**Kick-off: six-axis arc welding arm on a floor pedestal**

Our customers weld frames and vehicle parts in their own plants. They run the machines themselves and pay for every repair, so a day's standstill hurts them more than a slightly higher price. They need an arm that carries a push-pull MIG torch along seams on large fixtures. We plan 3,000 a year.

**Work**
- 20 kg at the tool face, with a reach of 1,811 mm to the wrist centre.
- The tool may load the wrist with 40 N m about its first two axes and 20 N m about the last.
- At least 150°/s on the three main axes and 300°/s on the wrist axes.
- At least 300° of swing about the vertical.
- Repeatability of ±0.1 mm.
- 1.2 mm wire at 300 A.

**Fits to**
- Floor anchors: four M16 on a 300 mm square. Some customers will put the arm on their own bases, so its own foot uses the same pattern.
- The face the arm bolts to lies 750 to 1,000 mm above the floor. The floor footing stays within 550 mm square.
- Our six-axis controller, with 200 V servo power.
- A torch shock sensor made for ISO 9409-1-50-4-M6.

**Limits**
- At most 450 kg, pedestal and torch included. The arm must also lift off by crane without its pedestal.
- Halls from 5 to 40 °C, with spatter, grinding dust and two-shift work.

**Repairs**
- Cables that flex in the wrist are changed on site within two hours, with the forearm left in place.
- If a control fault runs a main axis past its travel, the customer should have to renew only cheap parts.

**Cost**
Aim for a works cost of 16,000 dollars, without controller and welding supply. Processes and suppliers are open.

The designer's answer:

I number the axes J1 (vertical) to J6 (tool). Link masses used below are estimates, to be weighed.

## What full reach asks of the joints

**1. Link lengths.** The shoulder stands 150 mm ahead of J1, the lower arm is 790 mm long, and the forearm is 835 mm long with its axis 250 mm above the elbow. Reach is 150 + 790 + √(250² + 835²) = 1,811 mm.

**2. Main loads.** A 20 kg load that puts 40 N m on the wrist has its centre 0.2 m beyond the wrist centre. With the arm level it gives J2 20 × 9.81 × 1.86 = 365 N m. The links add about 820 N m, so J2 holds about 1,200 N m. J3 holds about 400 N m. J1 carries no weight in its turning direction, but must swing about 200 kg m². Reaching 150°/s in 0.6 s takes about 870 N m.

**3. Reducers and motors.** Cycloidal reducers with built-in main bearings carry both torque and tilt, so the joints need no separate large bearings.

| Axis | Reducer rating | Motor | Ratio | Motor speed at 150°/s |
|---|---|---|---|---|
| J1 | 980 N m | 2.5 kW | 138:1 | 3,450 rpm of 4,800 |
| J2 | 1,400 N m | 2.5 kW | 161:1 | 4,025 rpm of 4,800 |
| J3 | 520 N m | 1.3 kW | 140:1 | 3,500 rpm of 4,500 |

J2's load needs 1,200 / 161 = 7.5 N m at the motor before losses, of its 12 N m. Lifting it at 150°/s takes 1,200 × 2.62 = 3.1 kW from a 2.5 kW motor.

**4. J3 motor at the elbow.** A motor at the shoulder with a push rod would take 13.5 kg of motor and reducer off the elbow. That saves only 13.5 × 9.81 × 0.79 = 105 N m at J2, and adds a rod, two joints and a limit on folding. The motor stays at the elbow.

## Keeping the middle open for cables

**5. J1.** A motor on the axis would block the cables. It stands 114 mm to the side and drives a 90-tooth gear with 24 teeth. A steel pipe with a 52 mm bore rises through the hollow reducer. The harness is held 574 mm apart, below and above, so 170° of turn twists it by about 300° a metre.

**6. J4.** The wrist cables pass through a hollow spindle with a 45 mm bore. An outside loop would meet spatter and fixtures. About 345 mm of free length takes 200°, or about 580° a metre, so this harness is of loose fine PTFE wires and two thin screened pairs. It has its own connector on the elbow and is changed alone.

## A wrist that does not fill the forearm

**7. Motor places.** Three motors behind the elbow would need nested shafts through that same spindle. Two 1.6 kg motors in the forearm load J3 with only about 19 N m, so J5 and J6 are driven from there. The J4 motor hangs under the elbow.

**8. One gear train, three times.** J4, J5 and J6 share the 400 W motor, a 25:30 spur pair and the bearing set of a hypoid pinion. Hypoid sets turn the drive through a right angle and give 60, 68 and 30:1 in one mesh. J6 adds a 28:42 bevel pair. Common parts serve the cost aim.

**9. Wrist torque and speed.** The bevel pair passes two thirds of J6's load on to J5, which sees 40 + 13 = 53 N m. J4 also holds some 17 kg of forearm that lies about 60 mm to one side of its axis, which adds 10 N m.

| Axis | Load | Motor × ratio, before losses | Estimated rating |
|---|---|---|---|
| J4 | 50 N m | 1.27 × 72 = 91 N m | 60 N m |
| J5 | 53 N m | 1.27 × 81.6 = 104 N m | 68 N m |
| J6 | 20 N m | 1.27 × 54 = 69 N m | 40 N m |

J5's turning also turns J6's cross shaft. With both at 300°/s, the J6 motor runs at up to (75 + 50) × 36 = 4,500 rpm of 5,000.

## Iron near the floor, aluminium beyond the elbow

**10. Castings.** Base and turret are grey iron, where mass costs little drive torque. The hollow lower arm is ductile iron. Aluminium would save about 30 kg and 100 N m at J2, but the same section would bend 2.4 times as far. From the elbow on, housings are A356.

**11. Bolted joints.** Fifteen M12 hold the arm to the J2 reducer. At 60 kN each and a friction of 0.15 they hold about 7,800 N m against a 3,500 N m peak. Nine M12 at J3 hold 2,800 N m against 1,300. Their heads alone would press the aluminium at about 540 MPa; a 5 mm steel ring under them brings the average to about 150 MPa; the peak under each head is still to be worked out.

**12. Pedestal.** A 180 × 8 square tube, 800 mm long, is welded between a 40 mm floor plate and a 35 mm top plate. An emergency stop at full reach tilts the arm by an estimated 3,800 N m. That puts up to 18 MPa in the tube's corners and 3,800 / 0.424 = 9 kN on the worst anchor.

## Faults and collisions that stay cheap

**13. Stops.** J1, J2 and J3 each meet a tempered steel pin in a urethane sleeve, one degree past the controller's limit. The pins are sized to take up 1,200, 900 and 300 J by bending, and are then driven out. J1 brings ½ × 200 × 3.4² = 1,160 J at its top 195°/s, before its motor's push. Rigid cast stops would pass the blow into the castings.

**14. Torch.** An adapter turns the hollow flange into the ISO face for the shock sensor. Dowels at the bracket and an index pin at the neck bring the wire back to its tool point after a change. The copper neck has 104 mm², or 2.9 A/mm² at 300 A.

## Making 3,000 a year

- **Sand cast, then milled:** base, turret, lower arm, elbow, wrist housing and wrist motor mount. Most need cores for closed rooms.
- **Gravity die cast:** forearm, its cover, wrist cap and head. The volume carries the dies.
- **Spur gears:** hobbed, hardened and barrel finished. Leaving out flank grinding saves cost; the backlash takes the warp.
- **Turned:** spindle, shafts, retainers, pins and most torch parts.
- **Cut plate and sheet:** pedestal plates, cable brackets and the harness cover.
- **Moulded:** the J4 motor cover, in ABS.
- **Bought:** six motors with brakes and encoders, three reducers, hypoid and bevel sets, bearings, seals, connectors, sensor and torch drive.

## Assembly and service

1. Weld, paint and anchor the pedestal.
2. Join J1 reducer, turret and base on a bench; add the cable pipe and bolt the unit down.
3. Fit the J2 reducer, the lower arm with its stop pins, and the two large motors.
4. Build elbow, spindle and forearm on a bench. Shims set preload and gear mesh from behind.
5. Hang the elbow on the J3 reducer; add its motors.
6. Build the wrist on a bench, screw it on, and fit its motors.
7. Thread both harnesses, then close clips and covers. Fill grease and oil.
8. Fit the torch, set the axes to their zero marks and teach the tool point.

For wrist cables, open the forearm cover, undo the harness clips, unplug both motors and the elbow connector, and draw the harness through the spindle. Unplugging cuts the battery supply to the J5 and J6 encoders, so these axes are then set to their zero marks again.

## Check against the brief

| Target | Verdict |
|---|---|
| 20 kg at 1,811 mm | reach met; holding met by calculation with estimated link masses, J2 1,200 of 1,400 N m, J3 400 of 520; the torque to speed up must be added to both |
| Wrist loads 40, 40, 20 N m | met on estimated ratings of 60, 68, 40; J4 carries 50 and J5 53 |
| 150 and 300°/s | met by motor speed and ratio, J4 at 3,600 and J5 at 4,080 rpm of 5,000; not shown for J2 lifting full load, which needs a check of its short-time torque or a larger motor |
| 300° swing | met, 340° |
| ±0.1 mm | to be tested; J1 gear play alone is 0.11 mm in all at full reach, and that of reducers and wrist gears must be added first |
| 1.2 mm wire, 300 A | wire met; the drive is rated 350 A, but heat in the neck and tip is to be tested |
| M16 on 300 mm, both levels | met |
| Face height and footing | met, 875 mm (750 to 1,000) and 480 mm square (550) |
| 200 V, ISO sensor face | met; the controller's encoder protocol and currents, up to 12 A an axis, are still to be matched |
| 450 kg | about 400 kg estimated; a weighed total must confirm it |
| Crane lift without pedestal | eye bolt and two more M12 lifting holes provided; to be tested |
| 5 to 40 °C, spatter, dust, two shifts | to be tested |
| Wrist cables in two hours | to be tested |
| Cheap parts after a runaway | to be tested, once the pins are recalculated with the motors still driving, and thickened if they fall short |
| 16,000 dollars | not costed; served by the shared wrist train, unground gear flanks and plain welded pedestal |

**Also open before release**
- The 3,800 N m tilt exceeds the J1 reducer's running moment of 2,450 N m, though not the 4,900 N m allowed for rare shocks. Frequent emergency stops at full reach will shorten its life. Customers must say how many to expect; if the life falls short, J1 needs a larger reducer.
- The wrist wires bear about 580° a metre, so J4 has almost no margin in twist. If they fail a twist test, J4's travel must shrink or their free length grow.
- With the torch hose fitted, the controller must limit the wrist to less than its bare travel, by angles not yet set.
- The turret's iron ring, between the chin under the arm's hub and the tail, feeds with no margin in casting. The foundry must add a feeder or chill, or the section must change. The first castings should be cut open there.

design.py (build123d, millimetres) builds the pieces and their assembly, and ends with product, the parts list, where each made piece names the folder of its shop programs. Its other words: bodies: what moves as one, the first standing still; joins: how the copies of a body hold; joints: a tree, each at 0 in the pose drawn; couples: gears, screws, belts and cables; cables: drawn only; order: each copy with the way it comes from, and how far; show: about six seconds of the product at work; stands: false if it is held, hung or bolted down; mounted: what a wall, door or bench holds; yearly: how many are made in a year; spec: the ratings, loads, sizes and flows of such a product; drives: what moves each axis; tools: tool points with their payload; unit: two parts of one bought reducer or screw; harnesses: wires and cables with their ends, holds and runs, cut to length; tolerances: datums, sizes and fits that matter, by piece. Part 1 of 5:

FILE: design.py
"""Six-axis arc welding robot, 20 kg payload and 1,811 mm reach, on a pedestal, with a push-pull MIG torch."""
import math
from bisect import bisect
from collections import namedtuple
from functools import cache
from itertools import accumulate

from build123d import *


# ---------------------------------------------------------------- axes and pose
PEDESTAL_HEIGHT = 875
SHOULDER_AHEAD, SHOULDER_HEIGHT = 150, 525
ARM_LENGTH, ELBOW_OFFSET, FOREARM_LENGTH, FLANGE_FACE = 790, 250, 835, 100
BASE_HEADING = -90  # the base's front faces -y, its connector panel +y
POSE = {"J1": 85, "J2": -52, "J3": -87, "J4": 0, "J5": -60, "J6": 0}
TRAVEL = {"J1": (-170, 170), "J2": (-100, 160), "J3": (-88, 173), "J4": (-200, 200), "J5": (-180, 180), "J6": (-450, 450)}

# Each link has x along it and y along the level axes; the lower arm and the wrist gears lie on the -y side.
GROUND = Location()
BASE = Pos(0, 0, PEDESTAL_HEIGHT)
TURRET = BASE * Rot(0, 0, BASE_HEADING + POSE["J1"])
ARM = TURRET * Pos(SHOULDER_AHEAD, 0, SHOULDER_HEIGHT) * Rot(0, POSE["J2"] - 90, 0)
ELBOW = ARM * Pos(ARM_LENGTH, 0, 0) * Rot(0, 90 - POSE["J3"], 0)
TOWER = ELBOW * Pos(0, 0, ELBOW_OFFSET)
FOREARM = TOWER * Rot(POSE["J4"], 0, 0)
HEAD = FOREARM * Pos(FOREARM_LENGTH, 0, 0) * Rot(0, -POSE["J5"], 0)
TOOL = HEAD * Rot(POSE["J6"], 0, 0)

# ---------------------------------------------------------------- shop standards
STOCK, DRAFT, LEAD_IN, EDGE_BREAK = 3, 1.5, 0.5, 0.3  # machining stock; degrees of draft; chamfers
SHUT_OFF = 4  # degrees of lean where the halves of a die or mould close on each other
SLIP, WIDE_SLIP, PRESS = 0.03, 0.09, 0.02  # a pilot is this much under its bore, up to 100 and over it; interference of a bearing ring
GASKET, GASKET_GAP = 1, 0.8  # free and squeezed
CORD, GROOVE_WIDTH, GROOVE_DEPTH = 2, 3, 1.55  # face O-rings
SHIM = 0.5  # nominal; each shim is picked at assembly, from 0.2 to 0.8
MARK_DEPTH, MARK_TIP = 0.7, 0.1  # zero marks
PITCH = {3: 0.5, 4: 0.7, 5: 0.8, 6: 1, 8: 1.25, 10: 1.5, 12: 1.75, 16: 2}
CLEARANCE = {4: 4.5, 5: 5.5, 6: 6.6, 8: 9, 10: 11, 12: 13.5, 16: 18}
COUNTERBORE = {4: 8, 5: 9.5, 6: 11, 8: 14, 10: 17, 12: 20}
CAP_HEAD = {4: (7, 3), 5: (8.5, 4), 6: (10, 5), 8: (13, 6), 10: (16, 8), 12: (18, 10)}  # ISO 4762: head, key
BUTTON_HEAD = {4: 7.6, 5: 9.5, 6: 10.5, 8: 14}  # ISO 7380
DRILL_POINT, JIG_DRILL_POINT, TAP_RUN_OUT = 140, 118, 2.5  # degrees, on the mill and on the drill press; pitches drilled past the thread
SIDES = {"+X": (1, 0, 0), "-X": (-1, 0, 0), "+Y": (0, 1, 0), "-Y": (0, -1, 0), "+Z": (0, 0, 1), "-Z": (0, 0, -1)}
ORIGIN = (0, 0, 0)
ON_FLOOR = (Align.CENTER, Align.CENTER, Align.MIN)


# ---------------------------------------------------------------- places and patterns
def way(side):
    return Vector(SIDES[side] if isinstance(side, str) else side).normalized()


def facing(up, at=ORIGIN, x=None):
    """The plane at a point that looks along a side or a vector."""
    z = way(up)
    x = way(x or ("+Y" if abs(z.X) > 0.9 else "+X"))
    return Plane(at, x_dir=x - z * x.dot(z), z_dir=z)


def stand(up, at=ORIGIN, x=None):
    """The place of a piece whose own z points along up."""
    return facing(up, at, x).location


def point(frame, *at):
    return tuple((frame * Pos(*at)).position)


def heading(frame, side):
    return tuple(Vector(point(frame, *way(side))) - frame.position)


def evenly(count, first=0):
    return tuple(first + 360 * k / count for k in range(count))


def polar(radius, angle):
    return radius * math.cos(math.radians(angle)), radius * math.sin(math.radians(angle))


def circle_of(up, centre, radius, angles):
    return [point(stand(up, centre), *polar(radius, a), 0) for a in angles]


def corners_of(up, centre, width, height):
    return [point(stand(up, centre), i * width / 2, j * height / 2, 0) for j in (-1, 1) for i in (-1, 1)]


def at_level(points, x=None, y=None, z=None):
    """The same pattern in a parallel plane."""
    return [tuple(old if new is None else new for old, new in zip(p, (x, y, z))) for p in points]


# ---------------------------------------------------------------- outlines and cast bodies
def block(x0, x1, y0, y1, z0, z1):
    return Solid.make_box(x1 - x0, y1 - y0, z1 - z0, Plane((x0, y0, z0)))


def rod(d, length, at=ORIGIN, up="+Z"):
    return Solid.make_cylinder(d / 2, length, facing(up, at))


def spun(profile, up="+Z", at=ORIGIN):
    """A solid of revolution from (diameter, height) points."""
    half = Wire.make_polygon([(d / 2, 0, z) for d, z in profile])
    return stand(up, at) * Solid.revolve(Face(half), 360, Axis.Z)


def rounded_corners(corners):
    """The corner circles (u, v, radius) of a counter-clockwise polygon of (u, v, radius); hollow corners get a negative radius."""
    circles = []
    for before, here, after in zip(corners[-1:] + corners[:-1], corners, corners[1:] + corners[:1]):
        a, b = ((Vector(p[:2]) - Vector(here[:2])).normalized() for p in (before, after))
        centre = Vector(here[:2]) + (a + b) * (here[2] / abs(a.cross(b).Z))
        circles.append((centre.X, centre.Y, math.copysign(here[2], b.cross(a).Z)))
    return circles


def oblong(u0, u1, v0, v1, r):
    return rounded_corners([(u0, v0, r), (u1, v0, r), (u1, v1, r), (u0, v1, r)])


def arcs_of(circles, inset=0):
    """Start, middle and end of each arc of the outline that runs round the circles on their tangents."""
    normals = [math.degrees(math.atan2(b[1] - a[1], b[0] - a[0]) - math.acos((a[2] - b[2]) / math.dist(a[:2], b[:2])))
               for a, b in zip(circles, circles[1:] + circles[:1])]
    arcs = []
    for (u, v, r), first, last in zip(circles, normals[-1:] + normals[:-1], normals):
        sweep = (last - first) % 360 - (360 if r < 0 else 0)
        arcs.append([Vector(u, v) + Vector(polar(r - inset, first + sweep * f)) for f in (0, 0.5, 1)])
    return arcs


def outline(circles, inset=0):
    arcs = arcs_of(circles, inset)
    return Wire([edge for arc, after in zip(arcs, arcs[1:] + arcs[:1]) for edge in (Edge.make_three_point_arc(*arc), Edge.make_line(arc[2], after[0]))])


def slab(circles, z0, z1, up="+Z"):
    return Solid.extrude(facing(up).offset(z0) * Face(outline(circles)), way(up) * (z1 - z0))


def stepped(up, circles, levels):
    """A body through one outline, set in by so much at each (height, inset)."""
    return Solid.make_loft([facing(up).offset(h) * outline(circles, inset) for h, inset in levels], ruled=True)


def drafted(up, circles, low, high, widest=0, edge=0, lean=DRAFT):
    """A prism with draft both ways from its widest level, and a radius on its free ends."""
    heights = sorted({low, widest, high})
    solid = stepped(up, circles, [(h, abs(h - widest) * math.tan(math.radians(lean))) for h in heights])
    ends = [e for e in solid.edges() for h in {low, high} - {widest} if abs((e @ 0.5).dot(way(up)) - h) < 0.01]
    return solid.fillet(edge, ends) if edge else solid


def section(x, y0, y1, half_height, power):
    """A full oval across x, from y0 to y1, with draft from the parting at z = 0. A power of 2 is an ellipse."""
    y, half, edges = (y0 + y1) / 2, (y1 - y0) / 2, []
    lean = math.tan(math.radians(DRAFT)) * half_height
    turns = [k * math.pi / 400 for k in range(401)]
    rises = [0, *(math.sin(t) ** (2 / power) for t in turns[1:-1]), 0]
    for high in (half_height, -half_height):
        fine = [Vector(x, y + (half - lean * r) * math.copysign(abs(math.cos(t)) ** (2 / power), math.cos(t)), high * r) for t, r in zip(turns, rises)]
        run = [0, *accumulate((b - a).length for a, b in zip(fine, fine[1:]))]
        spots = [(bisect(run, run[-1] * k / 12) - 1, run[-1] * k / 12) for k in range(1, 12)]
        points = [fine[0], *(fine[i] + (fine[i + 1] - fine[i]) * ((s - run[i]) / (run[i + 1] - run[i])) for i, s in spots), fine[-1]]
        ends = [Vector(0, -lean, sign * high).normalized() * (run[-1] / 12) for sign in (1, -1)]
        edges.append(Edge.make_spline(points, ends, parameters=list(range(13)), scale=False))
    return Wire(edges)


def flowing(rows, count=28):
    """A smooth body along x through rows (x, y0, y1, half height, power), on curves that never overshoot them."""
    steps = [math.hypot(b[0] - a[0], max(abs(v - u) for u, v in zip(a[1:4], b[1:4]))) for a, b in zip(rows, rows[1:])]
    rates = [[(v - u) / h for u, v in zip(a, b)] for a, b, h in zip(rows, rows[1:], steps)]
    slopes = [rates[0], *([2 * p * q / (p + q) if p * q > 0 else 0 for p, q in zip(a, b)] for a, b in zip(rates, rates[1:])), rates[-1]]
    sections = []
    for i in range(count):
        s, k = i * sum(steps) / (count - 1), 0
        while k < len(steps) - 1 and s > steps[k]:
            s, k = s - steps[k], k + 1
        t, h = s / steps[k], steps[k]
        sections.append(section(*((1 + 2 * t) * (1 - t) ** 2 * a + t * (1 - t) ** 2 * h * p + t * t * (3 - 2 * t) * b + t * t * (t - 1) * h * q
                                  for a, b, p, q in zip(rows[k], rows[k + 1], slopes[k], slopes[k + 1]))))
    return Solid.make_loft(sections)


# ---------------------------------------------------------------- machined features
# A feature opens toward "up" at its points and goes "depth" into the metal.
Cut = namedtuple("Cut", "kind note up points d depth inner size fit pitch tip", defaults=(0, None, False, 0, None))


def lifted(points, up, height):
    return [tuple(Vector(p) + way(up) * height) for p in points]


def pad(note, up, centre, size, stock, cutter=20):
    """A milled rectangle; centre lies on its finished floor."""
    return Cut("pad", note, up, lifted([centre], up, stock), cutter, stock, size=size)


def faced(note, up, points, d, stock, cored=0):
    """A round face; the points lie on the finished level."""
    return Cut("seat", note, up, lifted(points, up, stock), d, stock, cored)


def bored(note, up, points, d, depth, cored=0, fit=False):
    """A flat-bottomed bore; a fit is H7 and has a lead-in."""
    return Cut("seat", note, up, points, d, depth, cored, fit=fit)


def spigot(note, up, at, d, clear, depth, fit=False):
    """A round boss left standing in a ring that is milled out to the clear diameter."""
    return Cut("spigot", note, up, [at], clear, depth, d, fit=fit)


def grooved(note, up, at, bore):
    """The groove of a face O-ring."""
    return Cut("groove", note, up, [at], bore + CORD + GROOVE_WIDTH, GROOVE_DEPTH, bore + CORD - GROOVE_WIDTH)


def recessed(note, up, at, bore):
    """The step at a bore's mouth for an O-ring that lies round a pilot."""
    return bored(note, up, [at], bore + 2 * CORD + 1, GROOVE_DEPTH, bore - 10)


def drilled(note, up, points, d, depth):
    return Cut("drill", note, up, points, d, depth)


def reamed(note, up, points, d, depth, tip=None):
    return Cut("ream", note, up, points, d, depth, tip=tip)


def tapped(note, up, points, d, depth, pitch=0):
    return Cut("tap", note, up, points, d, depth, pitch=pitch or PITCH[d])


def countersunk(note, up, points, d):
    return Cut("sink", note, up, points, d, d / 2)


def chamfered(note, up, centre, size, r, width):
    """A chamfer round a rectangular plate whose corners have the radius r."""
    return Cut("rim", note, up, [centre], 2 * r, width, size=size)


def marked(note, up, a, b, depth=MARK_DEPTH):
    """A vee line from a to b."""
    return Cut("mark", note, up, [a], 2 * depth, depth, size=point(stand(up, a).inverse(), b)[:2])


def zero_mark(note, up, centre, radii, angle):
    """One of the two radial lines that meet when an axis stands at zero."""
    return marked(note, up, *(circle_of(up, centre, r, [angle])[0] for r in radii))


def pilot_hole(cut):
    """Diameter and full depth of the drill for a hole."""
    if cut.kind == "tap":
        return cut.d - cut.pitch, cut.depth + TAP_RUN_OUT * cut.pitch
    return (cut.d - 0.2, cut.depth + 1) if cut.kind == "ream" else (cut.d, cut.depth)


def drill_point(d):
    """Large drills have inserts, and leave a flat floor."""
    return DRILL_POINT if d <= 25 else 180


def drill_tip(d, angle=None):
    return d / 2 * math.tan(math.radians(90 - (angle or drill_point(d)) / 2))


def cutter(cut):
    """What one feature takes away, with its mouth at the origin."""
    d, floor = cut.d, -cut.depth
    if cut.kind == "pad":
        return slab(oblong(-cut.size[0] / 2, cut.size[0] / 2, -cut.size[1] / 2, cut.size[1] / 2, d / 2 + 0.5), floor, 1)
    if cut.kind == "seat":
        mouth = [(d, -LEAD_IN), (d + 2 * LEAD_IN, 0), (d + 2 * LEAD_IN, 1)] if cut.fit else [(d, 1)]
        return spun([(0, floor), (d, floor), *mouth, (0, 1)])
    if cut.kind in ("spigot", "groove"):
        mouth = [(cut.inner - 2 * LEAD_IN - 2, 1), (cut.inner, -LEAD_IN)] if cut.fit else [(cut.inner, 1)]
        return spun([(cut.inner, floor), (d, floor), (d, 1), *mouth])
    if cut.kind == "sink":
        return spun([(0, floor), (d, 0), (d, 1), (0, 1)])
    if cut.kind == "rim":
        rim = centred(ORIGIN, cut.size, d / 2)
        return stepped("+Z", rim, [(floor - 1, -2), (1, -2)]) - stepped("+Z", rim, [(floor - 1, -1), (1, 1 - floor)])
    if cut.kind == "mark":
        flat, length = MARK_TIP / 2, math.hypot(*cut.size)
        line = stepped("+Z", [(0, 0, d / 2 + 1), (length, 0, d / 2 + 1)], [(floor + flat, d / 2 + 1 - flat), (1, 0)])
        return line.rotate(Axis.Z, math.degrees(math.atan2(*cut.size[::-1])))
    core, deep = pilot_hole(cut)
    step = [] if cut.kind == "drill" else [(core, floor), (d, floor)]
    return spun([(0, -deep - drill_tip(core, cut.tip)), (core, -deep), *step, (d, 1), (0, 1)])


def machine(cuts):
    """Takes the features, one after the other, out of the part that is being built."""
    for cut in cuts:
        tool = cutter(cut)
        add([stand(cut.up, p) * tool for p in cut.points], mode=Mode.SUBTRACT)


# A turned piece: outside and bore as (diameter, z) from the low end up. A thread starts at its open end.
Turned = namedtuple("Turned", "outside bore edge threads", defaults=((), EDGE_BREAK, ()))
Thread = namedtuple("Thread", "d pitch start end male", defaults=(False,))


def steps(start, *lands):
    """A stepped profile from its low end and the (diameter, far end) of each land."""
    ends = [start, *(z for _, z in lands)]
    return [p for (d, _), z0, z1 in zip(lands, ends, ends[1:]) for p in ((d, z0), (d, z1))]


def broken(profile, edge, inside=False):
    """The profile with a chamfer on each square outside corner."""
    sign, out = -1 if inside else 1, []
    line = [(profile[0][0] - sign * 9, profile[0][1]), *profile, (profile[-1][0] - sign * 9, profile[-1][1])]
    for (d0, z0), (d, z), (d1, z1) in zip(line, line[1:], line[2:]):
        if z0 == z and d1 == d and sign * (d - d0) > 2 * edge > 0:
            out += [(d - sign * 2 * edge, z), (d, z + edge)]
        elif z1 == z and d0 == d and sign * (d - d1) > 2 * edge > 0:
            out += [(d, z - edge), (d - sign * 2 * edge, z)]
        else:
            out.append((d, z))
    return out


def turned(shape):
    bore = broken(shape.bore, shape.edge, True) if shape.bore else [(0, shape.outside[0][1]), (0, shape.outside[-1][1])]
    with BuildPart() as blank:
        with BuildSketch(Plane.XZ):
            Polygon(*[(d / 2, z) for d, z in broken(shape.outside, shape.edge) + bore[::-1]], align=None)
        revolve(axis=Axis.Z)
        for d, _, start, end, male in shape.threads:
            if not male:
                add(rod(d, abs(end - start), (0, 0, min(start, end))), mode=Mode.SUBTRACT)
    return blank.part


# ---------------------------------------------------------------- gear teeth
Gear = namedtuple("Gear", "module teeth z0 z1")
# All spur gears are hardened, and their flanks are then smoothed in a barrel instead of being ground; the backlash takes the warp and the centres' tolerance
PRESSURE_ANGLE, BACKLASH = 20, {1: 0.07, 2: 0.1}  # what each gear's teeth are thinned by, by module


def tip_diameter(gear):
    return gear.module * (gear.teeth + 2)


def half_tooth(module, teeth, radius, backlash):
    """Half the angle of an involute tooth at a radius, in degrees."""
    pressure = math.radians(PRESSURE_ANGLE)
    here = math.acos(min(1, module * teeth / 2 * math.cos(pressure) / radius))
    return math.degrees((math.pi / 2 - backlash / module) / teeth + math.tan(pressure) - pressure - math.tan(here) + here)


def toothed(gear):
    """The section of a spur gear, with a tooth on +x."""
    radii = [gear.module * (gear.teeth / 2 + k) for k in (-1.25, -0.1, 0.999)]
    flanks = [[Vector(polar(r, a + side * half_tooth(gear.module, gear.teeth, r, BACKLASH[gear.module]))) for r in radii[::-side]] for a in evenly(gear.teeth) for side in (-1, 1)]
    return Face(Wire([e for flank, after in zip(flanks, flanks[1:] + flanks[:1]) for e in (Edge.make_three_point_arc(*flank), Edge.make_line(flank[2], after[0]))]))


KEYS = {11: (4, 1.8), 12: (4, 1.8), 19: (6, 2.8), 24: (8, 3.3)}  # DIN 6885 by shaft: width, depth in the hub


def keyway(shaft, z0, z1):
    width, deep = KEYS[shaft]
    return block(0, shaft / 2 + deep, -width / 2, width / 2, z0, z1)


def key(shaft, z0, z1):
    width, deep = KEYS[shaft]
    return block(shaft / 2 - deep, shaft / 2 + deep - 0.3, -(width - SLIP) / 2, (width - SLIP) / 2, z0, z1)


def spur_gear(blank, gear, shaft=None, cuts=()):
    with BuildPart() as wheel:
        add(turned(blank))
        with BuildSketch(Plane.XY.offset(gear.z0)):
            Circle(tip_diameter(gear) / 2 + 1)
            add(toothed(gear), mode=Mode.SUBTRACT)
        extrude(amount=gear.z1 - gear.z0, mode=Mode.SUBTRACT)
        if shaft:
            add(keyway(shaft, blank.outside[0][1], blank.outside[-1][1]), mode=Mode.SUBTRACT)
        machine(cuts)
    return wheel.part


# ---------------------------------------------------------------- standard parts
@cache
def make_screw(name):
    """ISO 4762, ISO 7380, ISO 10642 and ISO 4017 screws."""
    standard, size = name.split()
    d, length = (int(v) for v in size[1:].split("x"))
    shank = [(0, -length), (d - 1, -length), (d, 0.5 - length)]
    with BuildPart() as screw:
        if standard == "ISO4017":
            add(spun([*shank, (d, 0), (0, 0)]))
            add(hexagon(1.5 * d, 0.625 * d))
        else:
            (head, socket), button = CAP_HEAD[d], BUTTON_HEAD.get(d)
            crown = {"ISO4762": [(d, 0), (head, 0), (head, 0.9 * d), (0.9 * head, d)],
                     "ISO7380": [(d, 0), (button, 0), (button, 0.1 * d), (1.45 * d, 0.36 * d), (0.85 * d, 0.55 * d)],
                     "ISO10642": [(d, -0.62 * d), (2.24 * d, 0)]}[standard]
            add(spun([*shank, *crown, (0, crown[-1][1])]))
            with BuildSketch(Plane.XY.offset(crown[-1][1])):
                RegularPolygon((socket if standard == "ISO4762" else 0.62 * d) / 2, 6, major_radius=False)
            extrude(amount=-0.45 * d, mode=Mode.SUBTRACT)
    return screw.part


def hexagon(flats, height):
    with BuildPart() as head:
        with BuildSketch():
            RegularPolygon(flats / 2, 6, major_radius=False)
        extrude(amount=height)
        add(spun([(0, 0), (flats - 0.2, 0), (flats + 5, 2), (flats + 5, height - 2), (flats - 0.2, height), (0, height)]), mode=Mode.INTERSECT)
    return head.part


@cache
def make_nut(d, flats, height):
    """ISO 4032 and ISO 4035."""
    with BuildPart() as nut:
        add(hexagon(flats, height))
        Hole(d / 2)
    return nut.part


def make_clinch_nut():
    return turned(Turned(steps(-0.9, (CLINCH_HOLE, 0), (11, 4)), steps(-0.9, (6, 4)), 0))


@cache
def make_ring(bore, outside, width):
    """Washers, shims, spacer sleeves, studs and dowels."""
    return turned(Turned(steps(0, (outside, width)), steps(0, (bore, width)) if bore else (), 0.1 if bore else 0.6))


DOWEL, SHORT_DOWEL, CLINCH_HOLE = (0, 5, 16), (0, 5, 10), 8.7
DOWEL_SLOT = (DOWEL[1] + SLIP, DOWEL[1] + 1.5)


def hole_and_slot(note, up, pair):
    """What takes the free ends of two dowels: the slot lies along the line between them."""
    _, d, length = DOWEL
    deep = length / 2 + 1
    return [reamed(f"{note} hole", up, pair[:1], d, deep), pad(f"{note} slot", up, lifted(pair, up, -deep)[1], DOWEL_SLOT, deep, 4)]


@cache
def make_race(size, outer):
    """One ring of a ball bearing; the balls are drawn as a rib of the outer ring"""
    bore, outside, width = size
    split, land = (bore + share * (outside - bore) for share in (0.32, 0.68))
    track = [(split, 0), (split, 0.3 * width), (split - 1, 0.5 * width), (split, 0.7 * width), (split, width)]
    if outer:
        rib = [(d + 0.1, z) for d, z in [(split, 0.15 * width), *track[1:-1], (split, 0.85 * width)]]
        return turned(Turned(steps(0, (outside, width)), [(land, 0), (land, rib[0][1]), *rib, (land, rib[-1][1]), (land, width)]))
    return turned(Turned(track, steps(0, (bore, width))))


@cache
def make_seal(size):
    """A rotary lip seal, open toward +z."""
    bore, outside, width = size
    return spun([(bore + 1, 0), (outside, 0), (outside, width), (outside - 3, width), (outside - 3, 1.5), (bore + 4, 1.5), (bore + 4, width - 1), (bore, width - 1), (bore, width - 2.5)])


SEAL_LEAD_IN = (4, 3.5)  # DIN 3760: the shaft's end is so much thinner, over this length


def seal_nose(d, end, inward):
    """The cone over which a lip slides on to its track, as two points of a profile."""
    return [(d - SEAL_LEAD_IN[0], end), (d, end + inward * SEAL_LEAD_IN[1])][::inward]


@cache
def make_o_ring(bore):
    with BuildPart() as ring:
        Torus((bore + CORD) / 2, CORD / 2)
    return ring.part


def o_ring_groove(bore, z0):
    middle = bore + CORD
    return spun([(middle - GROOVE_WIDTH, z0), (middle + GROOVE_WIDTH, z0), (middle + GROOVE_WIDTH, z0 + GROOVE_DEPTH), (middle - GROOVE_WIDTH, z0 + GROOVE_DEPTH)])


PLUG_LENGTH, PLUG_PITCH = {10: 8, 16: 10}, {10: 1, 16: 1.5}  # DIN 906; the taper thread is drawn straight


@cache
def make_plug(d):
    with BuildPart() as plug:
        add(turned(Turned(steps(-PLUG_LENGTH[d], (d, 0)))))
        with BuildSketch():
            RegularPolygon(d / 4, 6, major_radius=False)
        extrude(amount=-4, mode=Mode.SUBTRACT)
    return plug.part


# Each stop is met a degree past the controller's limit, by a urethane sleeve that is drawn 0.5 under its pin.
# J1, J2 and J3 each have a long pin of tough steel, which takes up a runaway by bending (1200, 900 and 300 J) and is then driven out and renewed
STOP_R, J3_STOP_R, STOP_OVERRUN, PIN_PRESS = 150, 100, 1, 0.03
STOP_PIN = {"J1": 24, "J2": 22, "J3": 16}
BUFFERS = {"J1": (23.5, 30, 20), "J2": (21.5, 28, 22), "J3": (15.5, 22, 13)}


def stop_lug(centre, r0, r1, first, last):
    """The plan of a cast lug between two radial flanks."""
    corners = [polar(r, a) for r, a in ((r0, first), (r1, first), (r1, last), (r0, last))]
    return rounded_corners([(centre[0] + u, centre[1] + v, 3) for u, v in corners])


def make_eye_bolt():
    """DIN 580 M12, for 340 kg: it lifts the arm, without the pedestal."""
    with BuildPart() as bolt:
        add(spun([(0, -20.5), (10, -20.5), (12, -19.5), (12, 0), (30, 0), (30, 4.5), (4, 10), (0, 10)]))
        with Locations(stand("-Y", (0, 0, 27.5))):
            Torus(21, 6)
    return bolt.part


Clip = namedtuple("Clip", "d up seat toward")
CLIP_WIDTH, CLIP_BAND, CLIP_EAR = 15, 2, 8


@cache
def make_clip(d):
    """A rubber-lined P-clip; the bundle lies along y."""
    with BuildPart() as clip:
        with BuildSketch(Plane.XZ):
            with Locations((-7, 0)):
                Rectangle(7 + d / 2 + CLIP_EAR + 3, CLIP_BAND, align=Align.MIN)
            with Locations((d / 2 + CLIP_EAR, d / 2 + CLIP_BAND)):
                Circle(d / 2 + CLIP_BAND - 0.1)
                Circle(d / 2, mode=Mode.SUBTRACT)
        extrude(amount=CLIP_WIDTH / 2, both=True)
        Hole(CLEARANCE[6] / 2)
    return clip.part


def clip_place(clip):
    return stand(clip.up, clip.seat, clip.toward)


def clip_eye(clip):
    return clip.d / 2 + CLIP_EAR, 0, clip.d / 2 + CLIP_BAND


# ---------------------------------------------------------------- servo motors, bought
# The flange face is z = 0 and the shaft, which has its own oil seal, points to -z.
Motor = namedtuple("Motor", "side pilot pilot_h circle screw flange stator brake cap shaft shaft_l end_screw grams name")
MAIN_MOTOR = Motor(130, 110, 6, 145, 8, 14, 175, 60, 45, 24, 40, 8, 13000, "AC servo motor 130 frame 200 V 2.5 kW, 12 N m, to 4800 rpm, keyed shaft 24, absolute encoder, brake 15 N m")
ELBOW_MOTOR = Motor(110, 95, 5, 130, 8, 14, 110, 45, 40, 19, 35, 6, 6500, "AC servo motor 110 frame 200 V 1.3 kW, 5 N m, to 4500 rpm, keyed shaft 19, absolute encoder, brake 8 N m")
WRIST_MOTOR = Motor(60, 50, 3, 70, 4, 8, 72, 30, 22, 11, 20, 4, 1600, "AC servo motor 60 frame 200 V 400 W, 1.27 N m, to 5000 rpm, keyed shaft 11, absolute encoder, brake 1.5 N m, IP67 with round sockets")
SOCKET_HEIGHT = 14


def motor_holes(motor, place, z=0):
    return [point(place, *polar(motor.circle / 2, a), z) for a in evenly(4, 45)]


def motor_sockets(motor):
    """Mouth and way out of the power and of the encoder socket."""
    back = motor.stator + motor.brake
    if motor is WRIST_MOTOR:
        return [((10, 10, back + motor.cap), "+Z"), ((-2, -2, back + motor.cap), "+Z")]
    return [((motor.side / 2 + SOCKET_HEIGHT, 0, back - motor.brake / 2), "+X"), ((motor.side / 2 + 6, 0, back + motor.cap / 2), "+X")]


@cache
def make_motor_stator(motor):
    with BuildPart() as stator:
        Box(motor.side, motor.side, motor.flange, align=ON_FLOOR)
        Cylinder(motor.circle / 2 + 1.25 * motor.screw, motor.flange, align=ON_FLOOR, mode=Mode.INTERSECT)
        with BuildSketch():
            RegularPolygon(motor.side / 2 - 0.5, 8, major_radius=False, rotation=22.5)
        extrude(amount=motor.stator)
        add(turned(Turned(steps(-motor.pilot_h, (motor.pilot - (WIDE_SLIP if motor.pilot > 100 else SLIP), 1)))))
        add(turned(Turned([(d + (0.06 if d < 0.5 * motor.side else 1), z) for d, z in rotor_body(motor, 0.3)])), mode=Mode.SUBTRACT)
        add(o_ring_groove(motor.pilot + CORD, 0), mode=Mode.SUBTRACT)
        with Locations(*motor_holes(motor, GROUND)):
            Hole(CLEARANCE[motor.screw] / 2)
    return stator.part


def rotor_body(motor, play=0):
    journal, poles = motor.shaft + 6, round(0.58 * motor.side)
    return steps(-motor.pilot_h - 1, (journal, 1.5 * motor.flange - play), (poles, motor.stator - motor.flange + play), (journal, motor.stator + motor.brake + 3))


@cache
def make_motor_rotor(motor):
    with BuildPart() as rotor:
        add(turned(Turned(steps(-motor.shaft_l, (motor.shaft - 0.02, -motor.pilot_h - 1)) + rotor_body(motor))))
        add(key(motor.shaft, 1 - motor.shaft_l, -motor.pilot_h - 3))
        add(rod(motor.end_screw, 2.5 * motor.end_screw, (0, 0, -motor.shaft_l)), mode=Mode.SUBTRACT)
        add(rod(0.7 * motor.side, 4, (0, 0, motor.stator + 4)))  # brake disc
    return rotor.part


@cache
def make_motor_brake(motor):
    mouth, out = motor_sockets(motor)[0]
    with BuildPart() as brake:
        with BuildSketch(Plane.XY.offset(motor.stator)):
            RegularPolygon(motor.side / 2 - 0.5, 8, major_radius=False, rotation=22.5)
            Circle(motor.shaft / 2 + 4, mode=Mode.SUBTRACT)
        extrude(amount=motor.brake)
        add(rod(0.7 * motor.side + 2, 8.5, (0, 0, motor.stator)), mode=Mode.SUBTRACT)
        if out == "+X":  # M23 socket
            add(rod(27, SOCKET_HEIGHT + 2, mouth, "-X"))
            add(rod(23, 12, mouth, "-X") - rod(17, 12, mouth, "-X"), mode=Mode.SUBTRACT)
    return brake.part


@cache
def make_encoder_cap(motor):
    back = motor.stator + motor.brake
    (power, _), (mouth, out) = motor_sockets(motor)
    with BuildPart() as cap:
        with BuildSketch(Plane.XY.offset(back)):
            RegularPolygon(motor.side / 2 - 4, 8, major_radius=False, rotation=22.5)
        extrude(amount=motor.cap)
        chamfer(cap.faces().sort_by(Axis.Z)[-1].edges(), motor.side / 20)
        add(rod(0.7 * motor.side, motor.cap - 12, (0, 0, back)), mode=Mode.SUBTRACT)
        if out == "+X":  # M12 socket
            add(rod(16, 12, mouth, "-X"))
            add(rod(12, 9, mouth, "-X") - rod(8, 9, mouth, "-X"), mode=Mode.SUBTRACT)
        else:  # sealed push-pull and M8 sockets
            add([rod(d, deep, at, "-Z") - rod(5, deep, at, "-Z") for d, deep, at in ((12.4, 10.5, power), (11.4, 7.5, mouth))], mode=Mode.SUBTRACT)
    return cap.part


@cache
def make_encoder_board(motor):
    with BuildPart() as board:
        with Locations((0, 0, motor.stator + motor.brake + 6)):
            Cylinder(0.35 * motor.side, 1.6, align=ON_FLOOR)
            Box(8, 8, 3)  # the sensor over the shaft's end
    return board.part


def motor_pinion_blank(motor, gear, hub):
    """A pinion whose hub bears on the motor shaft's shoulder; washer and end screw lie in a recess."""
    return Turned(steps(gear.z0, (tip_diameter(gear), gear.z1), (hub, -motor.pilot_h - 1)),
                  steps(gear.z0, (END_WASHER[motor.end_screw][1] + 1, -motor.shaft_l - 1), (motor.shaft, -motor.pilot_h - 1)))


END_WASHER = {4: (4.3, 15, 3), 8: (8.4, 30, 6)}  # by screw: bore, outside, thickness

# ---------------------------------------------------------------- cycloidal reducers, bought
# The carrier's face is z = 0 and the unit stands on it.
Reducer = namedtuple("Reducer", "carrier body flange length case_z flange_z0 flange_z1 screw_r screw bolts bolt bore crank_r pins teeth grams name")  # teeth: of the input gear and of each crank's gear
PILLARS, CRANKS, CASE_SCREWS = evenly(3, 60), evenly(3), evenly(12)
ECCENTRIC = 1
J1_REDUCER = Reducer(176, 200, 248, 79, 7, 7, 72, 112, 10, ((70, -22), (70, 0), (70, 22)), 12, 64, 64, 52, (48, 33), 19500,
                     "hollow cycloidal reducer size 100C, 980 N m, 36.75:1, with its two main bearings")
J2_REDUCER = Reducer(160, 182, 222, 83, 12, 27, 45, 101, 10, ((37, 0), (63, -30), (63, -10), (63, 10), (63, 30)), 12, 40, 47, 40, (15, 60), 16000,
                     "cycloidal reducer size 140, 1400 N m, 161:1, with its two main bearings")
J3_REDUCER = Reducer(116, 136, 172, 64, 14, 14, 32, 77, 8, ((35, -31), (35, 0), (35, 31)), 12, 26, 34, 40, (12, 42), 7000,
                     "cycloidal reducer size 50, 520 N m, 141:1, with its two main bearings")
# Levels, as shares of the length: output plate, the two discs, hold plate, spur gears.
PLATE_TOP, DISC_LEVELS, DISC_WIDTH, HOLD_PLATE, SPUR_LEVEL = 0.32, (0.34, 0.51), 0.15, (0.68, 0.85), 0.87


def reduction(reducer):
    """Turns of the input gear to one of the carrier, both counted against the case."""
    return 1 + reducer.pins * reducer.teeth[1] / reducer.teeth[0]


def first_stage(reducer):
    """The pitch diameters of the input gear and of a crank's gear."""
    return [2 * reducer.crank_r * teeth / sum(reducer.teeth) for teeth in reducer.teeth]


def carrier_holes(reducer, place=GROUND, z=0):
    return [point(place, *polar(r, pillar + a), z) for pillar in PILLARS for r, a in reducer.bolts]


def case_holes(reducer, place=GROUND, angles=CASE_SCREWS, z=None):
    return [point(place, *polar(reducer.screw_r, a), reducer.flange_z1 if z is None else z) for a in angles]


def case_screw_seats(reducer, place, angles=CASE_SCREWS):
    return case_holes(reducer, place, angles, reducer.flange_z0 + reducer.screw + 0.5)


def all_but(*angles):
    return [a for a in CASE_SCREWS if a not in angles]


def make_reducer_case(reducer, zero=None):
    low, high = (share * reducer.length for share in (PLATE_TOP, HOLD_PLATE[0]))
    with BuildPart() as case:
        add(turned(Turned(steps(reducer.case_z, (reducer.body - WIDE_SLIP, reducer.length)))))
        add(turned(Turned(steps(reducer.flange_z0, (reducer.flange, reducer.flange_z1)), edge=0.4)))
        Hole(reducer.carrier / 2)
        add(rod(2 * reducer.crank_r + first_stage(reducer)[1] + 4, reducer.length, (0, 0, HOLD_PLATE[1] * reducer.length)), mode=Mode.SUBTRACT)
        if zero is not None:
            rim = polar(reducer.flange / 2, zero)
            machine([marked("zero line", (*rim, 0), (*rim, reducer.flange_z0 + 2), (*rim, reducer.flange_z0 + 14))])
        with Locations((0, 0, low + 0.05)), PolarLocations(reducer.carrier / 2, reducer.pins):
            Cylinder(reducer.carrier / 60, high - low - 0.1, align=ON_FLOOR)
        add(o_ring_groove(reducer.body + CORD, reducer.flange_z1 - GROOVE_DEPTH), mode=Mode.SUBTRACT)
        with Locations(*[stand("-Z", p) for p in case_holes(reducer, z=reducer.flange_z0)]):
            CounterBoreHole(CLEARANCE[reducer.screw] / 2, COUNTERBORE[reducer.screw] / 2, reducer.screw + 0.5)
    return case.part


def make_reducer_carrier(reducer, bearing=None):
    low, high, top = (share * reducer.length for share in (PLATE_TOP, *HOLD_PLATE))
    with BuildPart() as carrier:
        add(turned(Turned(steps(0, (reducer.carrier - WIDE_SLIP, low)))))
        with Locations((0, 0, low)), PolarLocations(reducer.crank_r, len(PILLARS), PILLARS[0]):
            Cylinder(0.08 * reducer.carrier, high - low, align=ON_FLOOR)
        add(rod(reducer.carrier - WIDE_SLIP, top - high, (0, 0, high)))
        Hole(reducer.bore / 2)
        with Locations((0, 0, low / 2)), PolarLocations(reducer.crank_r, len(CRANKS)):
            Cylinder(0.05 * reducer.carrier, top, align=ON_FLOOR, mode=Mode.SUBTRACT)
        with Locations(*carrier_holes(reducer)):
            Cylinder(reducer.bolt / 2, low - 2, align=ON_FLOOR, mode=Mode.SUBTRACT)
        if bearing:
            add(turned(Turned(steps(top - bearing[2] - 1, (bearing[1] - 8, top - bearing[2]), (bearing[1], top + 1)))), mode=Mode.SUBTRACT)
    return carrier.part


@cache
def make_cycloid_disc(reducer):
    """One lobe fewer than there are pins; the lobes are drawn just clear of the pins"""
    lobes = reducer.pins - 1
    mean = reducer.carrier * (1 / 2 - 1 / 60) - 2 * ECCENTRIC - 0.2
    rim = [polar(mean + ECCENTRIC * (0, 1, 0, -1)[k % 4], k * 90 / lobes) for k in range(4 * lobes + 1)]
    with BuildPart() as disc:
        with BuildSketch():
            with BuildLine():
                for k in range(0, 4 * lobes, 2):
                    ThreePointArc(*rim[k:k + 3])
            make_face()
            Circle(reducer.bore / 2 + 2, mode=Mode.SUBTRACT)
            with PolarLocations(reducer.crank_r, len(CRANKS)):
                Circle(0.075 * reducer.carrier, mode=Mode.SUBTRACT)
            with PolarLocations(reducer.crank_r, len(PILLARS), PILLARS[0]):
                Circle(0.08 * reducer.carrier + ECCENTRIC + 0.3, mode=Mode.SUBTRACT)
        extrude(amount=DISC_WIDTH * reducer.length)
    return disc.part


@cache
def make_crankshaft(reducer):
    """Two eccentrics half a turn apart, and the spur gear, whose teeth are left off"""
    foot, spur = PLATE_TOP * reducer.length / 2, SPUR_LEVEL * reducer.length
    with BuildPart() as crank:
        add(rod(0.1 * reducer.carrier, spur - foot, (0, 0, foot)))
        for level, shift in zip(DISC_LEVELS, (ECCENTRIC, -ECCENTRIC)):
            add(rod(0.15 * reducer.carrier, DISC_WIDTH * reducer.length, (shift, 0, level * reducer.length)))
        add(rod(first_stage(reducer)[1] - 0.6, reducer.length - spur, (0, 0, spur)))
    return crank.part


def cycloid_discs(reducer, place):
    return [place * Pos(shift, 0, level * reducer.length) * make_cycloid_disc(reducer) for level, shift in zip(DISC_LEVELS, (ECCENTRIC, -ECCENTRIC))]


def crankshafts(reducer, place):
    return [place * Pos(*polar(reducer.crank_r, a)) * make_crankshaft(reducer) for a in CRANKS]


INPUT_WEB = 8  # from the motor shaft's end to the hub's end


def make_input_gear(reducer, motor, reach):
    """The reducer's input pinion, in the motor's coordinates: its hub is keyed on the shaft, and a screw through its toothed stem draws it home."""
    shoulder = -motor.pilot_h - 1
    with BuildPart() as gear:
        add(turned(Turned(steps(-reach, (first_stage(reducer)[0], -motor.shaft_l - INPUT_WEB), (motor.shaft + 14, shoulder)),
                          steps(-reach, (CLEARANCE[motor.end_screw], -motor.shaft_l - 1), (motor.shaft, shoulder)))))
        add(keyway(motor.shaft, -motor.shaft_l, shoulder), mode=Mode.SUBTRACT)
    return gear.part


# ---------------------------------------------------------------- pedestal
FLOOR_PLATE, FLOOR_T, TOP_PLATE, TOP_T = 480, 40, 380, 35
COLUMN, COLUMN_WALL, COLUMN_R = 180, 8, 20
COLUMN_LENGTH = PEDESTAL_HEIGHT - FLOOR_T - TOP_T
BOLT_SQUARE, VENT = 300, 60  # four M16, in the floor and under the base
FOOT_TUBE, FOOT_TUBE_WALL, FOOT_TUBE_LENGTH, FOOT_TUBE_AT = 33.7, 3.2, 220, (0, -165, FLOOR_T)
ANCHORS = corners_of("+Z", (0, 0, FLOOR_T), BOLT_SQUARE, BOLT_SQUARE)
ANCHOR_LENGTH, WASHER_16 = 62, (17, 30, 3)  # the studs are bonded 125 deep in the floor, and drawn only above it
FLOOR_CORNER, TOP_CORNER, PLATE_CHAMFER = 12, 6, 1  # the chamfer takes the torch's burr off both faces
FLOOR_OUTLINE = oblong(-FLOOR_PLATE / 2, FLOOR_PLATE / 2, -FLOOR_PLATE / 2, FLOOR_PLATE / 2, FLOOR_CORNER)
TOP_OUTLINE = oblong(-TOP_PLATE / 2, TOP_PLATE / 2, -TOP_PLATE / 2, TOP_PLATE / 2, TOP_CORNER)
FLOOR_RIMS = [chamfered("rim", up, (0, 0, z), (FLOOR_PLATE, FLOOR_PLATE), FLOOR_CORNER, PLATE_CHAMFER) for up, z in (("-Z", 0), ("+Z", FLOOR_T))]
TOP_RIMS = [*(chamfered("rim", up, (0, 0, z), (TOP_PLATE, TOP_PLATE), TOP_CORNER, PLATE_CHAMFER) for up, z in (("-Z", 0), ("+Z", TOP_T))),
            countersunk("open ends of the threads", "-Z", at_level(ANCHORS, z=0), 16 + 2 * PLATE_CHAMFER)]
FLOOR_CUTS = [drilled("anchor holes", "+Z", ANCHORS, CLEARANCE[16], FLOOR_T + 1)]
TOP_CUTS = [tapped("base bolts", "+Z", at_level(ANCHORS, z=TOP_T), 16, TOP_T + 4)]


def make_floor_plate():
    with BuildPart() as plate:
        extrude(Face(outline(FLOOR_OUTLINE)), FLOOR_T)
        machine(FLOOR_CUTS + FLOOR_RIMS)
    return plate.part


def make_column():
    with BuildPart() as column:
        with BuildSketch():
            RectangleRounded(COLUMN, COLUMN, COLUMN_R)
            RectangleRounded(COLUMN - 2 * COLUMN_WALL, COLUMN - 2 * COLUMN_WALL, COLUMN_R - COLUMN_WALL, mode=Mode.SUBTRACT)
        extrude(amount=COLUMN_LENGTH)
    return column.part


def make_top_plate():
    with BuildPart() as plate:
        extrude(Face(outline(TOP_OUTLINE)), TOP_T)
        Hole(VENT / 2)
        machine(TOP_CUTS + TOP_RIMS)
    return plate.part


def make_foot_tube():
    with BuildPart() as tube:
        Cylinder(FOOT_TUBE / 2, FOOT_TUBE_LENGTH, align=ON_FLOOR)
        Hole(FOOT_TUBE / 2 - FOOT_TUBE_WALL)
    return tube.part


# ---------------------------------------------------------------- base
FOOT, FOOT_T, BASE_HEIGHT, BASE_WALL = 343, 15, 228, 11
BASE_LOW_D, BASE_TOP_D = 372, 296
BASE_CEILING, J1_FACE, GROOVE_FLOOR = 190, 224, 209
PANEL_FACE, PANEL_LEVEL, PANEL_T, BOX_ROOF = 185, 84, 5, 168
PANEL = stand("+Y", (0, PANEL_FACE, PANEL_LEVEL))
PANEL_OUTLINE = oblong(-91, 91, -75, 75, 6)
PANEL_SCREWS = corners_of("+Z", (0, 0, PANEL_T), 166, 130)
SOCKETS, SOCKET_CUT_OUT, SOCKET_FLANGE = [(-27, y, PANEL_T) for y in (28, -28)], (86, 35), 4  # size 16 B bulkhead housings
SOCKET_HOLES, SOCKET_BODY, SOCKET_INSERT = (103, 32), (93, 42), (83, 33)
SOCKET_SCREWS = [p for at in SOCKETS for p in corners_of("+Z", at, *SOCKET_HOLES)]
INSERT_DEPTH, SOCKET_TOP, HOOD_OUTLET = 16, 28, (-66, 0, 58)
POWER_CONTACTS, SIGNAL_CONTACTS = (7, 7, 10, 4), (6, 5, 12, 6)  # pitch and number, along and across
BATTERY_AT, BATTERY_CUT_OUT, BATTERY_EARS = (50, 0, PANEL_T), (32, 112), 42
BATTERY_SCREWS = circle_of("+Z", BATTERY_AT, BATTERY_EARS / 2, evenly(2))
CELL_D, CELL_LENGTH, CELL_FLOOR = 26.2, 50, -36  # IEC R14
CELLS = [(0, 27 * (k - 1.5), CELL_FLOOR) for k in range(4)]
LID_SCREWS = circle_of("+Z", (0, 0, CELL_FLOOR + CELL_LENGTH), 10.5, evenly(2))
EARTH_STUD, BASE_EARTH, EARTH_WASHER = (-25, 0, 0), (*polar(70, 120), BASE_CEILING), (4.3, 8, 0.5)
PANEL_CUTS = [tapped("socket, battery box and earth screws", "+Z", SOCKET_SCREWS + BATTERY_SCREWS + at_level([EARTH_STUD], z=PANEL_T), 4, PANEL_T + 2)]
J1_CASE_TURN = 15
J1_CARRIER, J1_CASE = Pos(0, 0, J1_FACE), Pos(0, 0, J1_FACE) * Rot(0, 0, J1_CASE_TURN)
J1_NO_SCREW = 90  # on the case: the hole under the pinion
J1_PIN_BEARING = 62  # degrees from the turret's front; the block stands half a turn from there, on the -x side of the base
STOP_BLOCK = Rot(0, 0, BASE_HEADING + J1_PIN_BEARING + 180) * Pos(STOP_R - 4, 0, BASE_HEIGHT)
BLOCK_D, BLOCK_SHANK, BLOCK_HEIGHT, BLOCK_WIDTH = 30, 34, 24, 16
J1_STOP_BLOCK = Turned(steps(-BLOCK_SHANK, (BLOCK_D + PIN_PRESS, BLOCK_HEIGHT)), edge=1)  # pressed in with a retaining compound, its faces set by a gauge
STOP_BLOCK_CUTS = [*(pad("stop face", "+Z", (0, side * (BLOCK_WIDTH + 14) / 2, 2), (46, 14), BLOCK_HEIGHT - 2, 12) for side in (-1, 1)),
                   tapped("puller thread", "+Z", [(0, 0, BLOCK_HEIGHT)], 8, 12)]
ZERO_BOSS = (0, -137.5, BASE_HEIGHT + 4)
CARRIER_RINGS = {"J1": 70, "J2": 48, "J3": 90}  # bores of the O-rings under the carriers
BASE_BOLTS = at_level(ANCHORS, z=FOOT_T - 1.5)
PIPE_D, PIPE_CORE, PIPE_FLANGE_Z, PIPE_TRACK, PIPE_TOP = 60, 54, BASE_CEILING - 6, 336, 358

PIPE_SCREWS = circle_of("+Z", (0, 0, PIPE_FLANGE_Z), 41, (240, 300, 60, 120))
BASE_CUTS = [
    faced("reducer boss", "+Z", [(0, 0, BASE_HEIGHT)], 200, STOCK, PIPE_CORE),
    bored("carrier pilot", "+Z", [(0, 0, BASE_HEIGHT)], J1_REDUCER.carrier, BASE_HEIGHT - J1_FACE, PIPE_CORE, fit=True),
    bored("pipe pilot", "+Z", [(0, 0, J1_FACE)], PIPE_D + 2, J1_FACE - BASE_CEILING + STOCK + 1, PIPE_CORE, fit=True),
    drilled("carrier screws", "+Z", carrier_holes(J1_REDUCER, J1_CARRIER), CLEARANCE[12], J1_FACE - BASE_CEILING + STOCK + 1),
    grooved("carrier O-ring", "+Z", (0, 0, J1_FACE), CARRIER_RINGS["J1"]),
    faced("bolt seats", "+Z", BASE_BOLTS, 32, 1.5),
    faced("stop block seat", "+Z", [point(STOP_BLOCK, ORIGIN)], 38, 2),
    bored("stop block", "+Z", [point(STOP_BLOCK, ORIGIN)], BLOCK_D, BLOCK_SHANK, fit=True),
    faced("zero boss", "+Z", [ZERO_BOSS], 24, 2),
    zero_mark("J1 zero mark", "+Z", (0, 0, ZERO_BOSS[2]), (127, 148), BASE_HEADING),
    pad("foot", "-Z", (0, 10, 0), (FOOT + 30, FOOT + 50), STOCK, 63),
    drilled("base bolts", "-Z", at_level(BASE_BOLTS, z=0), CLEARANCE[16], FOOT_T + 1),
    faced("ceiling", "-Z", [(0, 0, BASE_CEILING)], 170, STOCK, PIPE_D),
    recessed("pipe O-ring", "-Z", (0, 0, BASE_CEILING), PIPE_D + 2),
    tapped("pipe screws", "-Z", at_level(PIPE_SCREWS, z=BASE_CEILING), 5, 13),
    tapped("earth screw", "-Z", [BASE_EARTH], 4, 10),
    pad("panel face", "+Y", point(PANEL, ORIGIN), (230, 200), 6, 63),
    tapped("panel screws", "+Y", [point(PANEL, p) for p in at_level(PANEL_SCREWS, z=0)], 5, 12),
]


def bell(inset, low, high):
    """The base's cone with four flats that run out toward its top."""
    across = lambda z: BASE_LOW_D + (BASE_TOP_D - BASE_LOW_D) * z / BASE_HEIGHT - 2 * inset
    flats = lambda z: FOOT - 2 + (BASE_TOP_D + 4 - FOOT) * z / BASE_HEIGHT - 2 * inset
    with BuildPart() as cone:
        add(spun([(0, low), (across(low), low), (across(high), high), (0, high)]).rotate(Axis.Z, 45))
        fillet(cone.edges().sort_by(Axis.Z)[-1], 8)
        for z in (low, high + 1):
            with BuildSketch(Plane.XY.offset(z)):
                Rectangle(flats(z), flats(z))
        loft(mode=Mode.INTERSECT)
    return cone.part


@cache
def base_skin():
    with BuildPart() as skin:
        add(drafted("+Z", oblong(-FOOT / 2, FOOT / 2, -FOOT / 2, FOOT / 2, 12), -STOCK, FOOT_T, -STOCK))
        add(bell(0, 2, BASE_HEIGHT))
        add(drafted("+Z", oblong(-102, 102, 100, PANEL_FACE + 5.8, 8), -STOCK, BOX_ROOF, -STOCK, edge=3))  # connector box
        add(STOP_BLOCK * spun([(0, 2 - BASE_HEIGHT), (68, 2 - BASE_HEIGHT), (57, -5), (48, -0.5), (36, -0.5), (34, 2), (0, 2)]))  # rib under the stop block
        add(spun([(188, BASE_HEIGHT + 1), (194, GROOVE_FLOOR), (238, GROOVE_FLOOR), (242, BASE_HEIGHT + 1)]), mode=Mode.SUBTRACT)
        add(spun([(0, BASE_HEIGHT - 1), (187, BASE_HEIGHT - 1), (186, BASE_HEIGHT + STOCK), (0, BASE_HEIGHT + STOCK)]))
        add(spun([(0, -8), (20, -8), (18, 2), (0, 2)], at=ZERO_BOSS))
    return skin.part


def base_cores():
    with BuildPart() as core:
        add(drafted("+Z", oblong(-76, 76, 150, PANEL_FACE + 30, 8), -STOCK, PANEL_LEVEL + 60, -STOCK, edge=3))  # panel window, with its tail print
        add(base_skin() & block(-80, 80, 140, 200, -10, PANEL_LEVEL - 60), mode=Mode.SUBTRACT)
        add(bell(BASE_WALL, -STOCK - 1, BASE_CEILING - STOCK))
        add(drafted("+Z", oblong(-78, 78, 90, PANEL_FACE - 9, 8), -STOCK - 1, 148, -STOCK - 1))
        add(drafted("+Z", oblong(-165, 165, -165, 165, 30), -40, -STOCK, -STOCK))  # print
        add(spun([(0, 180), (PIPE_CORE + 3, 180), (PIPE_CORE - 1, BASE_HEIGHT + 30), (0, BASE_HEIGHT + 30)]))
    return [core.part]


def make_base():
    with BuildPart() as base:
        add(base_skin())
        add(base_cores(), mode=Mode.SUBTRACT)
        machine(BASE_CUTS)
    return base.part


def centred(at, size, r):
    return oblong(at[0] - size[0] / 2, at[0] + size[0] / 2, at[1] - size[1] / 2, at[1] + size[1] / 2, r)


PANEL_WINDOWS = [*(centred(at, SOCKET_CUT_OUT, 2) for at in SOCKETS), centred(BATTERY_AT, BATTERY_CUT_OUT, 2)]


def flat_part(rim, thickness, holes=(), hole_d=0, windows=(), cuts=()):
    with BuildPart() as sheet:
        with BuildSketch():
            add(Face(outline(rim)))
            for window in windows:
                add(Face(outline(window)), mode=Mode.SUBTRACT)
            for hole in holes:
                with Locations(hole[:2]):
                    Circle(hole_d / 2, mode=Mode.SUBTRACT)
        extrude(amount=thickness)
        machine(cuts)
    return sheet.part


def make_connector_panel():
    return flat_part(PANEL_OUTLINE, PANEL_T, PANEL_SCREWS, CLEARANCE[5], PANEL_WINDOWS, PANEL_CUTS)


@cache
def make_socket_housing():
    with BuildPart() as housing:
        add(slab(centred(ORIGIN, (113, 43), 4), 0, SOCKET_FLANGE))
        add(slab(centred(ORIGIN, SOCKET_BODY, 4), 0, SOCKET_TOP))
        add(slab(centred(ORIGIN, SOCKET_INSERT, 2), 0, SOCKET_TOP), mode=Mode.SUBTRACT)
        with GridLocations(*SOCKET_HOLES, 2, 2):
            Hole(CLEARANCE[4] / 2)
    return housing.part


@cache
def make_socket_insert(contacts):
    with BuildPart() as insert:
        add(slab(centred(ORIGIN, SOCKET_INSERT, 2), -INSERT_DEPTH, 20))
        with Locations((0, 0, 20)), GridLocations(*contacts):
            Box(contacts[1] / 2, contacts[1] / 2, 16, mode=Mode.SUBTRACT)
    return insert.part


@cache
def make_plug_hood():
    """The connection cable's plug, with its gland to the side; its locking levers are left off"""
    with BuildPart() as hood:
        add(drafted("+Z", centred(ORIGIN, SOCKET_BODY, 7), SOCKET_TOP, SOCKET_TOP + 54, SOCKET_TOP, edge=5))
        add(slab(centred(ORIGIN, SOCKET_INSERT, 2), 20, SOCKET_TOP))
        add(stand("-X", HOOD_OUTLET) * Pos(0, 0, -22) * hexagon(30, 22))
    return hood.part


def make_battery_box():
    with BuildPart() as box:
        add(slab(centred(ORIGIN, [s - 0.6 for s in BATTERY_CUT_OUT], 2), CELL_FLOOR - 2, CELL_FLOOR + CELL_LENGTH))
        add(slab(centred(ORIGIN, (BATTERY_EARS + 9, 10), 3), 0, SOCKET_FLANGE))
        with Locations(*CELLS):
            Cylinder(CELL_D / 2 + 0.1, CELL_LENGTH, align=ON_FLOOR, mode=Mode.SUBTRACT)
        with GridLocations(BATTERY_EARS, 0, 2, 1):
            Hole(CLEARANCE[4] / 2)
        with Locations(*LID_SCREWS):
            Hole(2, 10)
    return box.part


def make_battery_lid():
    return flat_part(centred(ORIGIN, BATTERY_CUT_OUT, 2), 3, LID_SCREWS, CLEARANCE[4])


CABLE_PIPE = Turned(steps(PIPE_FLANGE_Z, (96, BASE_CEILING), (PIPE_D + 2 - WIDE_SLIP, J1_FACE)) + [(PIPE_D, J1_FACE + 4), *seal_nose(PIPE_D, PIPE_TOP, -1)],
                    steps(PIPE_FLANGE_Z, (52, PIPE_TOP)), LEAD_IN)
PIPE_CUTS = [drilled("flange screws", "-Z", PIPE_SCREWS, CLEARANCE[5], 7)]


def turned_part(shape, cuts=()):
    with BuildPart() as piece:
        add(turned(shape))
        machine(cuts)
    return piece.part


def make_j1_stop_block():
    return turned_part(J1_STOP_BLOCK, STOP_BLOCK_CUTS)


def make_cable_pipe():
    return turned_part(CABLE_PIPE, PIPE_CUTS)


# An angle of sheet: its foot lies on z = 0 and runs to -y, its leg's outer face is y = 0. The inside radius is one thickness.
def angle_section(t, foot, leg):
    with BuildSketch(Plane.YZ) as angle:
        Polygon((-foot, 0), (0, 0), (0, leg), (-t, leg), (-t, t), (-foot, t), align=None)
        fillet(angle.vertices().sort_by_distance((0, 0, 0))[0], 2 * t)
        fillet(angle.vertices().sort_by_distance((-t, t, 0))[0], t)
    return angle.sketch


BRACKET_T = 3
J1_BUNDLE, ARM_BUNDLE, WRIST_BUNDLE, CONDUIT = 22, 18, 8, 21  # as clips and liners grip them, a size under what they measure loose
J1_CLIP_X, J1_CLIP_Y = -J1_BUNDLE / 2 - CLIP_EAR, -J1_BUNDLE / 2 - CLIP_BAND  # these clips hold the bundle on the J1 axis
HANGER_WIDTH, HANGER_FOOT, HANGER_LEG = 66, 30, 114
HANGER = stand("-Z", (0, J1_CLIP_Y, PIPE_FLANGE_Z), "-X")
HANGER_HOLES = [point(HANGER.inverse(), p) for p in PIPE_SCREWS[:2]]
BASE_CLIP = Clip(J1_BUNDLE, "+Y", (J1_CLIP_X, J1_CLIP_Y, PIPE_FLANGE_Z - HANGER_LEG + 10), "+X")
HANGER_CUTS = [drilled("clinch nut", "+Y", [point(HANGER.inverse(), BASE_CLIP.seat)], CLINCH_HOLE, BRACKET_T + 1)]


def make_cable_hanger():
    with BuildPart() as hanger:
        extrude(angle_section(BRACKET_T, HANGER_FOOT, HANGER_LEG), HANGER_WIDTH / 2, both=True)
        with Locations(*HANGER_HOLES):
            Hole(CLEARANCE[5] / 2)
        machine(HANGER_CUTS)
    return hanger.part


# ---------------------------------------------------------------- J1 gears
TURRET_FACE = J1_FACE + J1_REDUCER.flange_z1
CENTRE_GEAR, J1_PINION = Gear(2, 90, 313, 331), Gear(2, 24, -52.5, -33)
J1_MOTOR_BEARING, J1_MOTOR_FACE = 115, 365  # degrees from the turret's front; height
J1_MOTOR_AT = (*polar(CENTRE_GEAR.module * (CENTRE_GEAR.teeth + J1_PINION.teeth) / 2, J1_MOTOR_BEARING), J1_MOTOR_FACE)
J1_MOTOR = stand("+Z", J1_MOTOR_AT, "+Y")
J1_ROTOR = Pos(J1_MOTOR_AT) * Rot(0, 0, J1_MOTOR_BEARING + 180 / J1_PINION.teeth)
SUN = Rot(0, 0, J1_MOTOR_BEARING)
SUN_BEARING, PIPE_SEAL, SUN_PILOT = (70, 90, 10), (PIPE_D, 75, 8), 76  # the bearing is pressed on the sun, and is a push fit in the turret
SUN_SHIM, SUN_END_PLAY = (82, 89.8, SHIM), 0.1  # the shim is picked to leave the two bearings this play
SUN_FOOT, SUN_NECK = J1_FACE + HOLD_PLATE[1] * J1_REDUCER.length - SUN_BEARING[2], CENTRE_GEAR.z1 + 1
GEAR_ROOM_TOP, PIPE_SEAL_TOP = SUN_NECK + 2, 352
CENTRE_GEAR_SCREWS = circle_of("+Z", (0, 0, CENTRE_GEAR.z1), 47, evenly(6))
CENTRE_GEAR_BLANK = Turned(steps(CENTRE_GEAR.z0, (tip_diameter(CENTRE_GEAR), CENTRE_GEAR.z1)), steps(CENTRE_GEAR.z0, (SUN_PILOT, CENTRE_GEAR.z1)))
CENTRE_GEAR_CUTS = [drilled("screw holes", "+Z", CENTRE_GEAR_SCREWS, CLEARANCE[6], 19), countersunk("screw heads", "+Z", CENTRE_GEAR_SCREWS, 13.5)]
J1_PINION_BLANK = motor_pinion_blank(MAIN_MOTOR, J1_PINION, 40)


def make_j1_centre_gear():
    return spur_gear(CENTRE_GEAR_BLANK, CENTRE_GEAR, cuts=CENTRE_GEAR_CUTS)


def make_j1_pinion():
    return spur_gear(J1_PINION_BLANK, J1_PINION, MAIN_MOTOR.shaft)


def make_j1_sun():
    shoulder = SUN_FOOT + SUN_BEARING[2]
    with BuildPart() as sun:
        add(turned(Turned(steps(SUN_FOOT, (SUN_BEARING[0], shoulder), (SUN_PILOT - 1, shoulder + 1), (first_stage(J1_REDUCER)[0], CENTRE_GEAR.z0 - 9), (106, CENTRE_GEAR.z0),
                                (SUN_PILOT - SLIP, SUN_NECK), (SUN_BEARING[0], SUN_NECK + SUN_BEARING[2])), steps(SUN_FOOT, (PIPE_D + 2, SUN_NECK + SUN_BEARING[2])))))
        with Locations(*CENTRE_GEAR_SCREWS):
            Hole(3)
    return sun.part


# ---------------------------------------------------------------- turret
CHEEK_NEAR, CHEEK_FAR, J2_MOTOR_FACE = -50, 23, 40  # the face under the J2 reducer, the cheek's far side, and the face under the motor
CHEEK = rounded_corners([(-34, 270, 10), (184, 270, 10), (184, 375, 20), (268, 476, 90), (268, 574, 90), (199, 643, 90), (62, 643, 20), (-34, 490, 30)])
CHEEK_SHIELD = 62  # the cheek's front wall reaches on round the motor's flange
MOTOR_NICHE = rounded_corners([(-80, 352, 10), (150, 352, 20), (254, 480, 70), (254, 570, 70), (200, 622, 20), (200, 700, 10), (-80, 700, 10)])
TURRET_FLOOR = [(0, 270), (270, 270), (270, 332), (260, 344), (216, 356), (0, 366)]
TAIL_HALF, CHIN_FACE = 42, -76
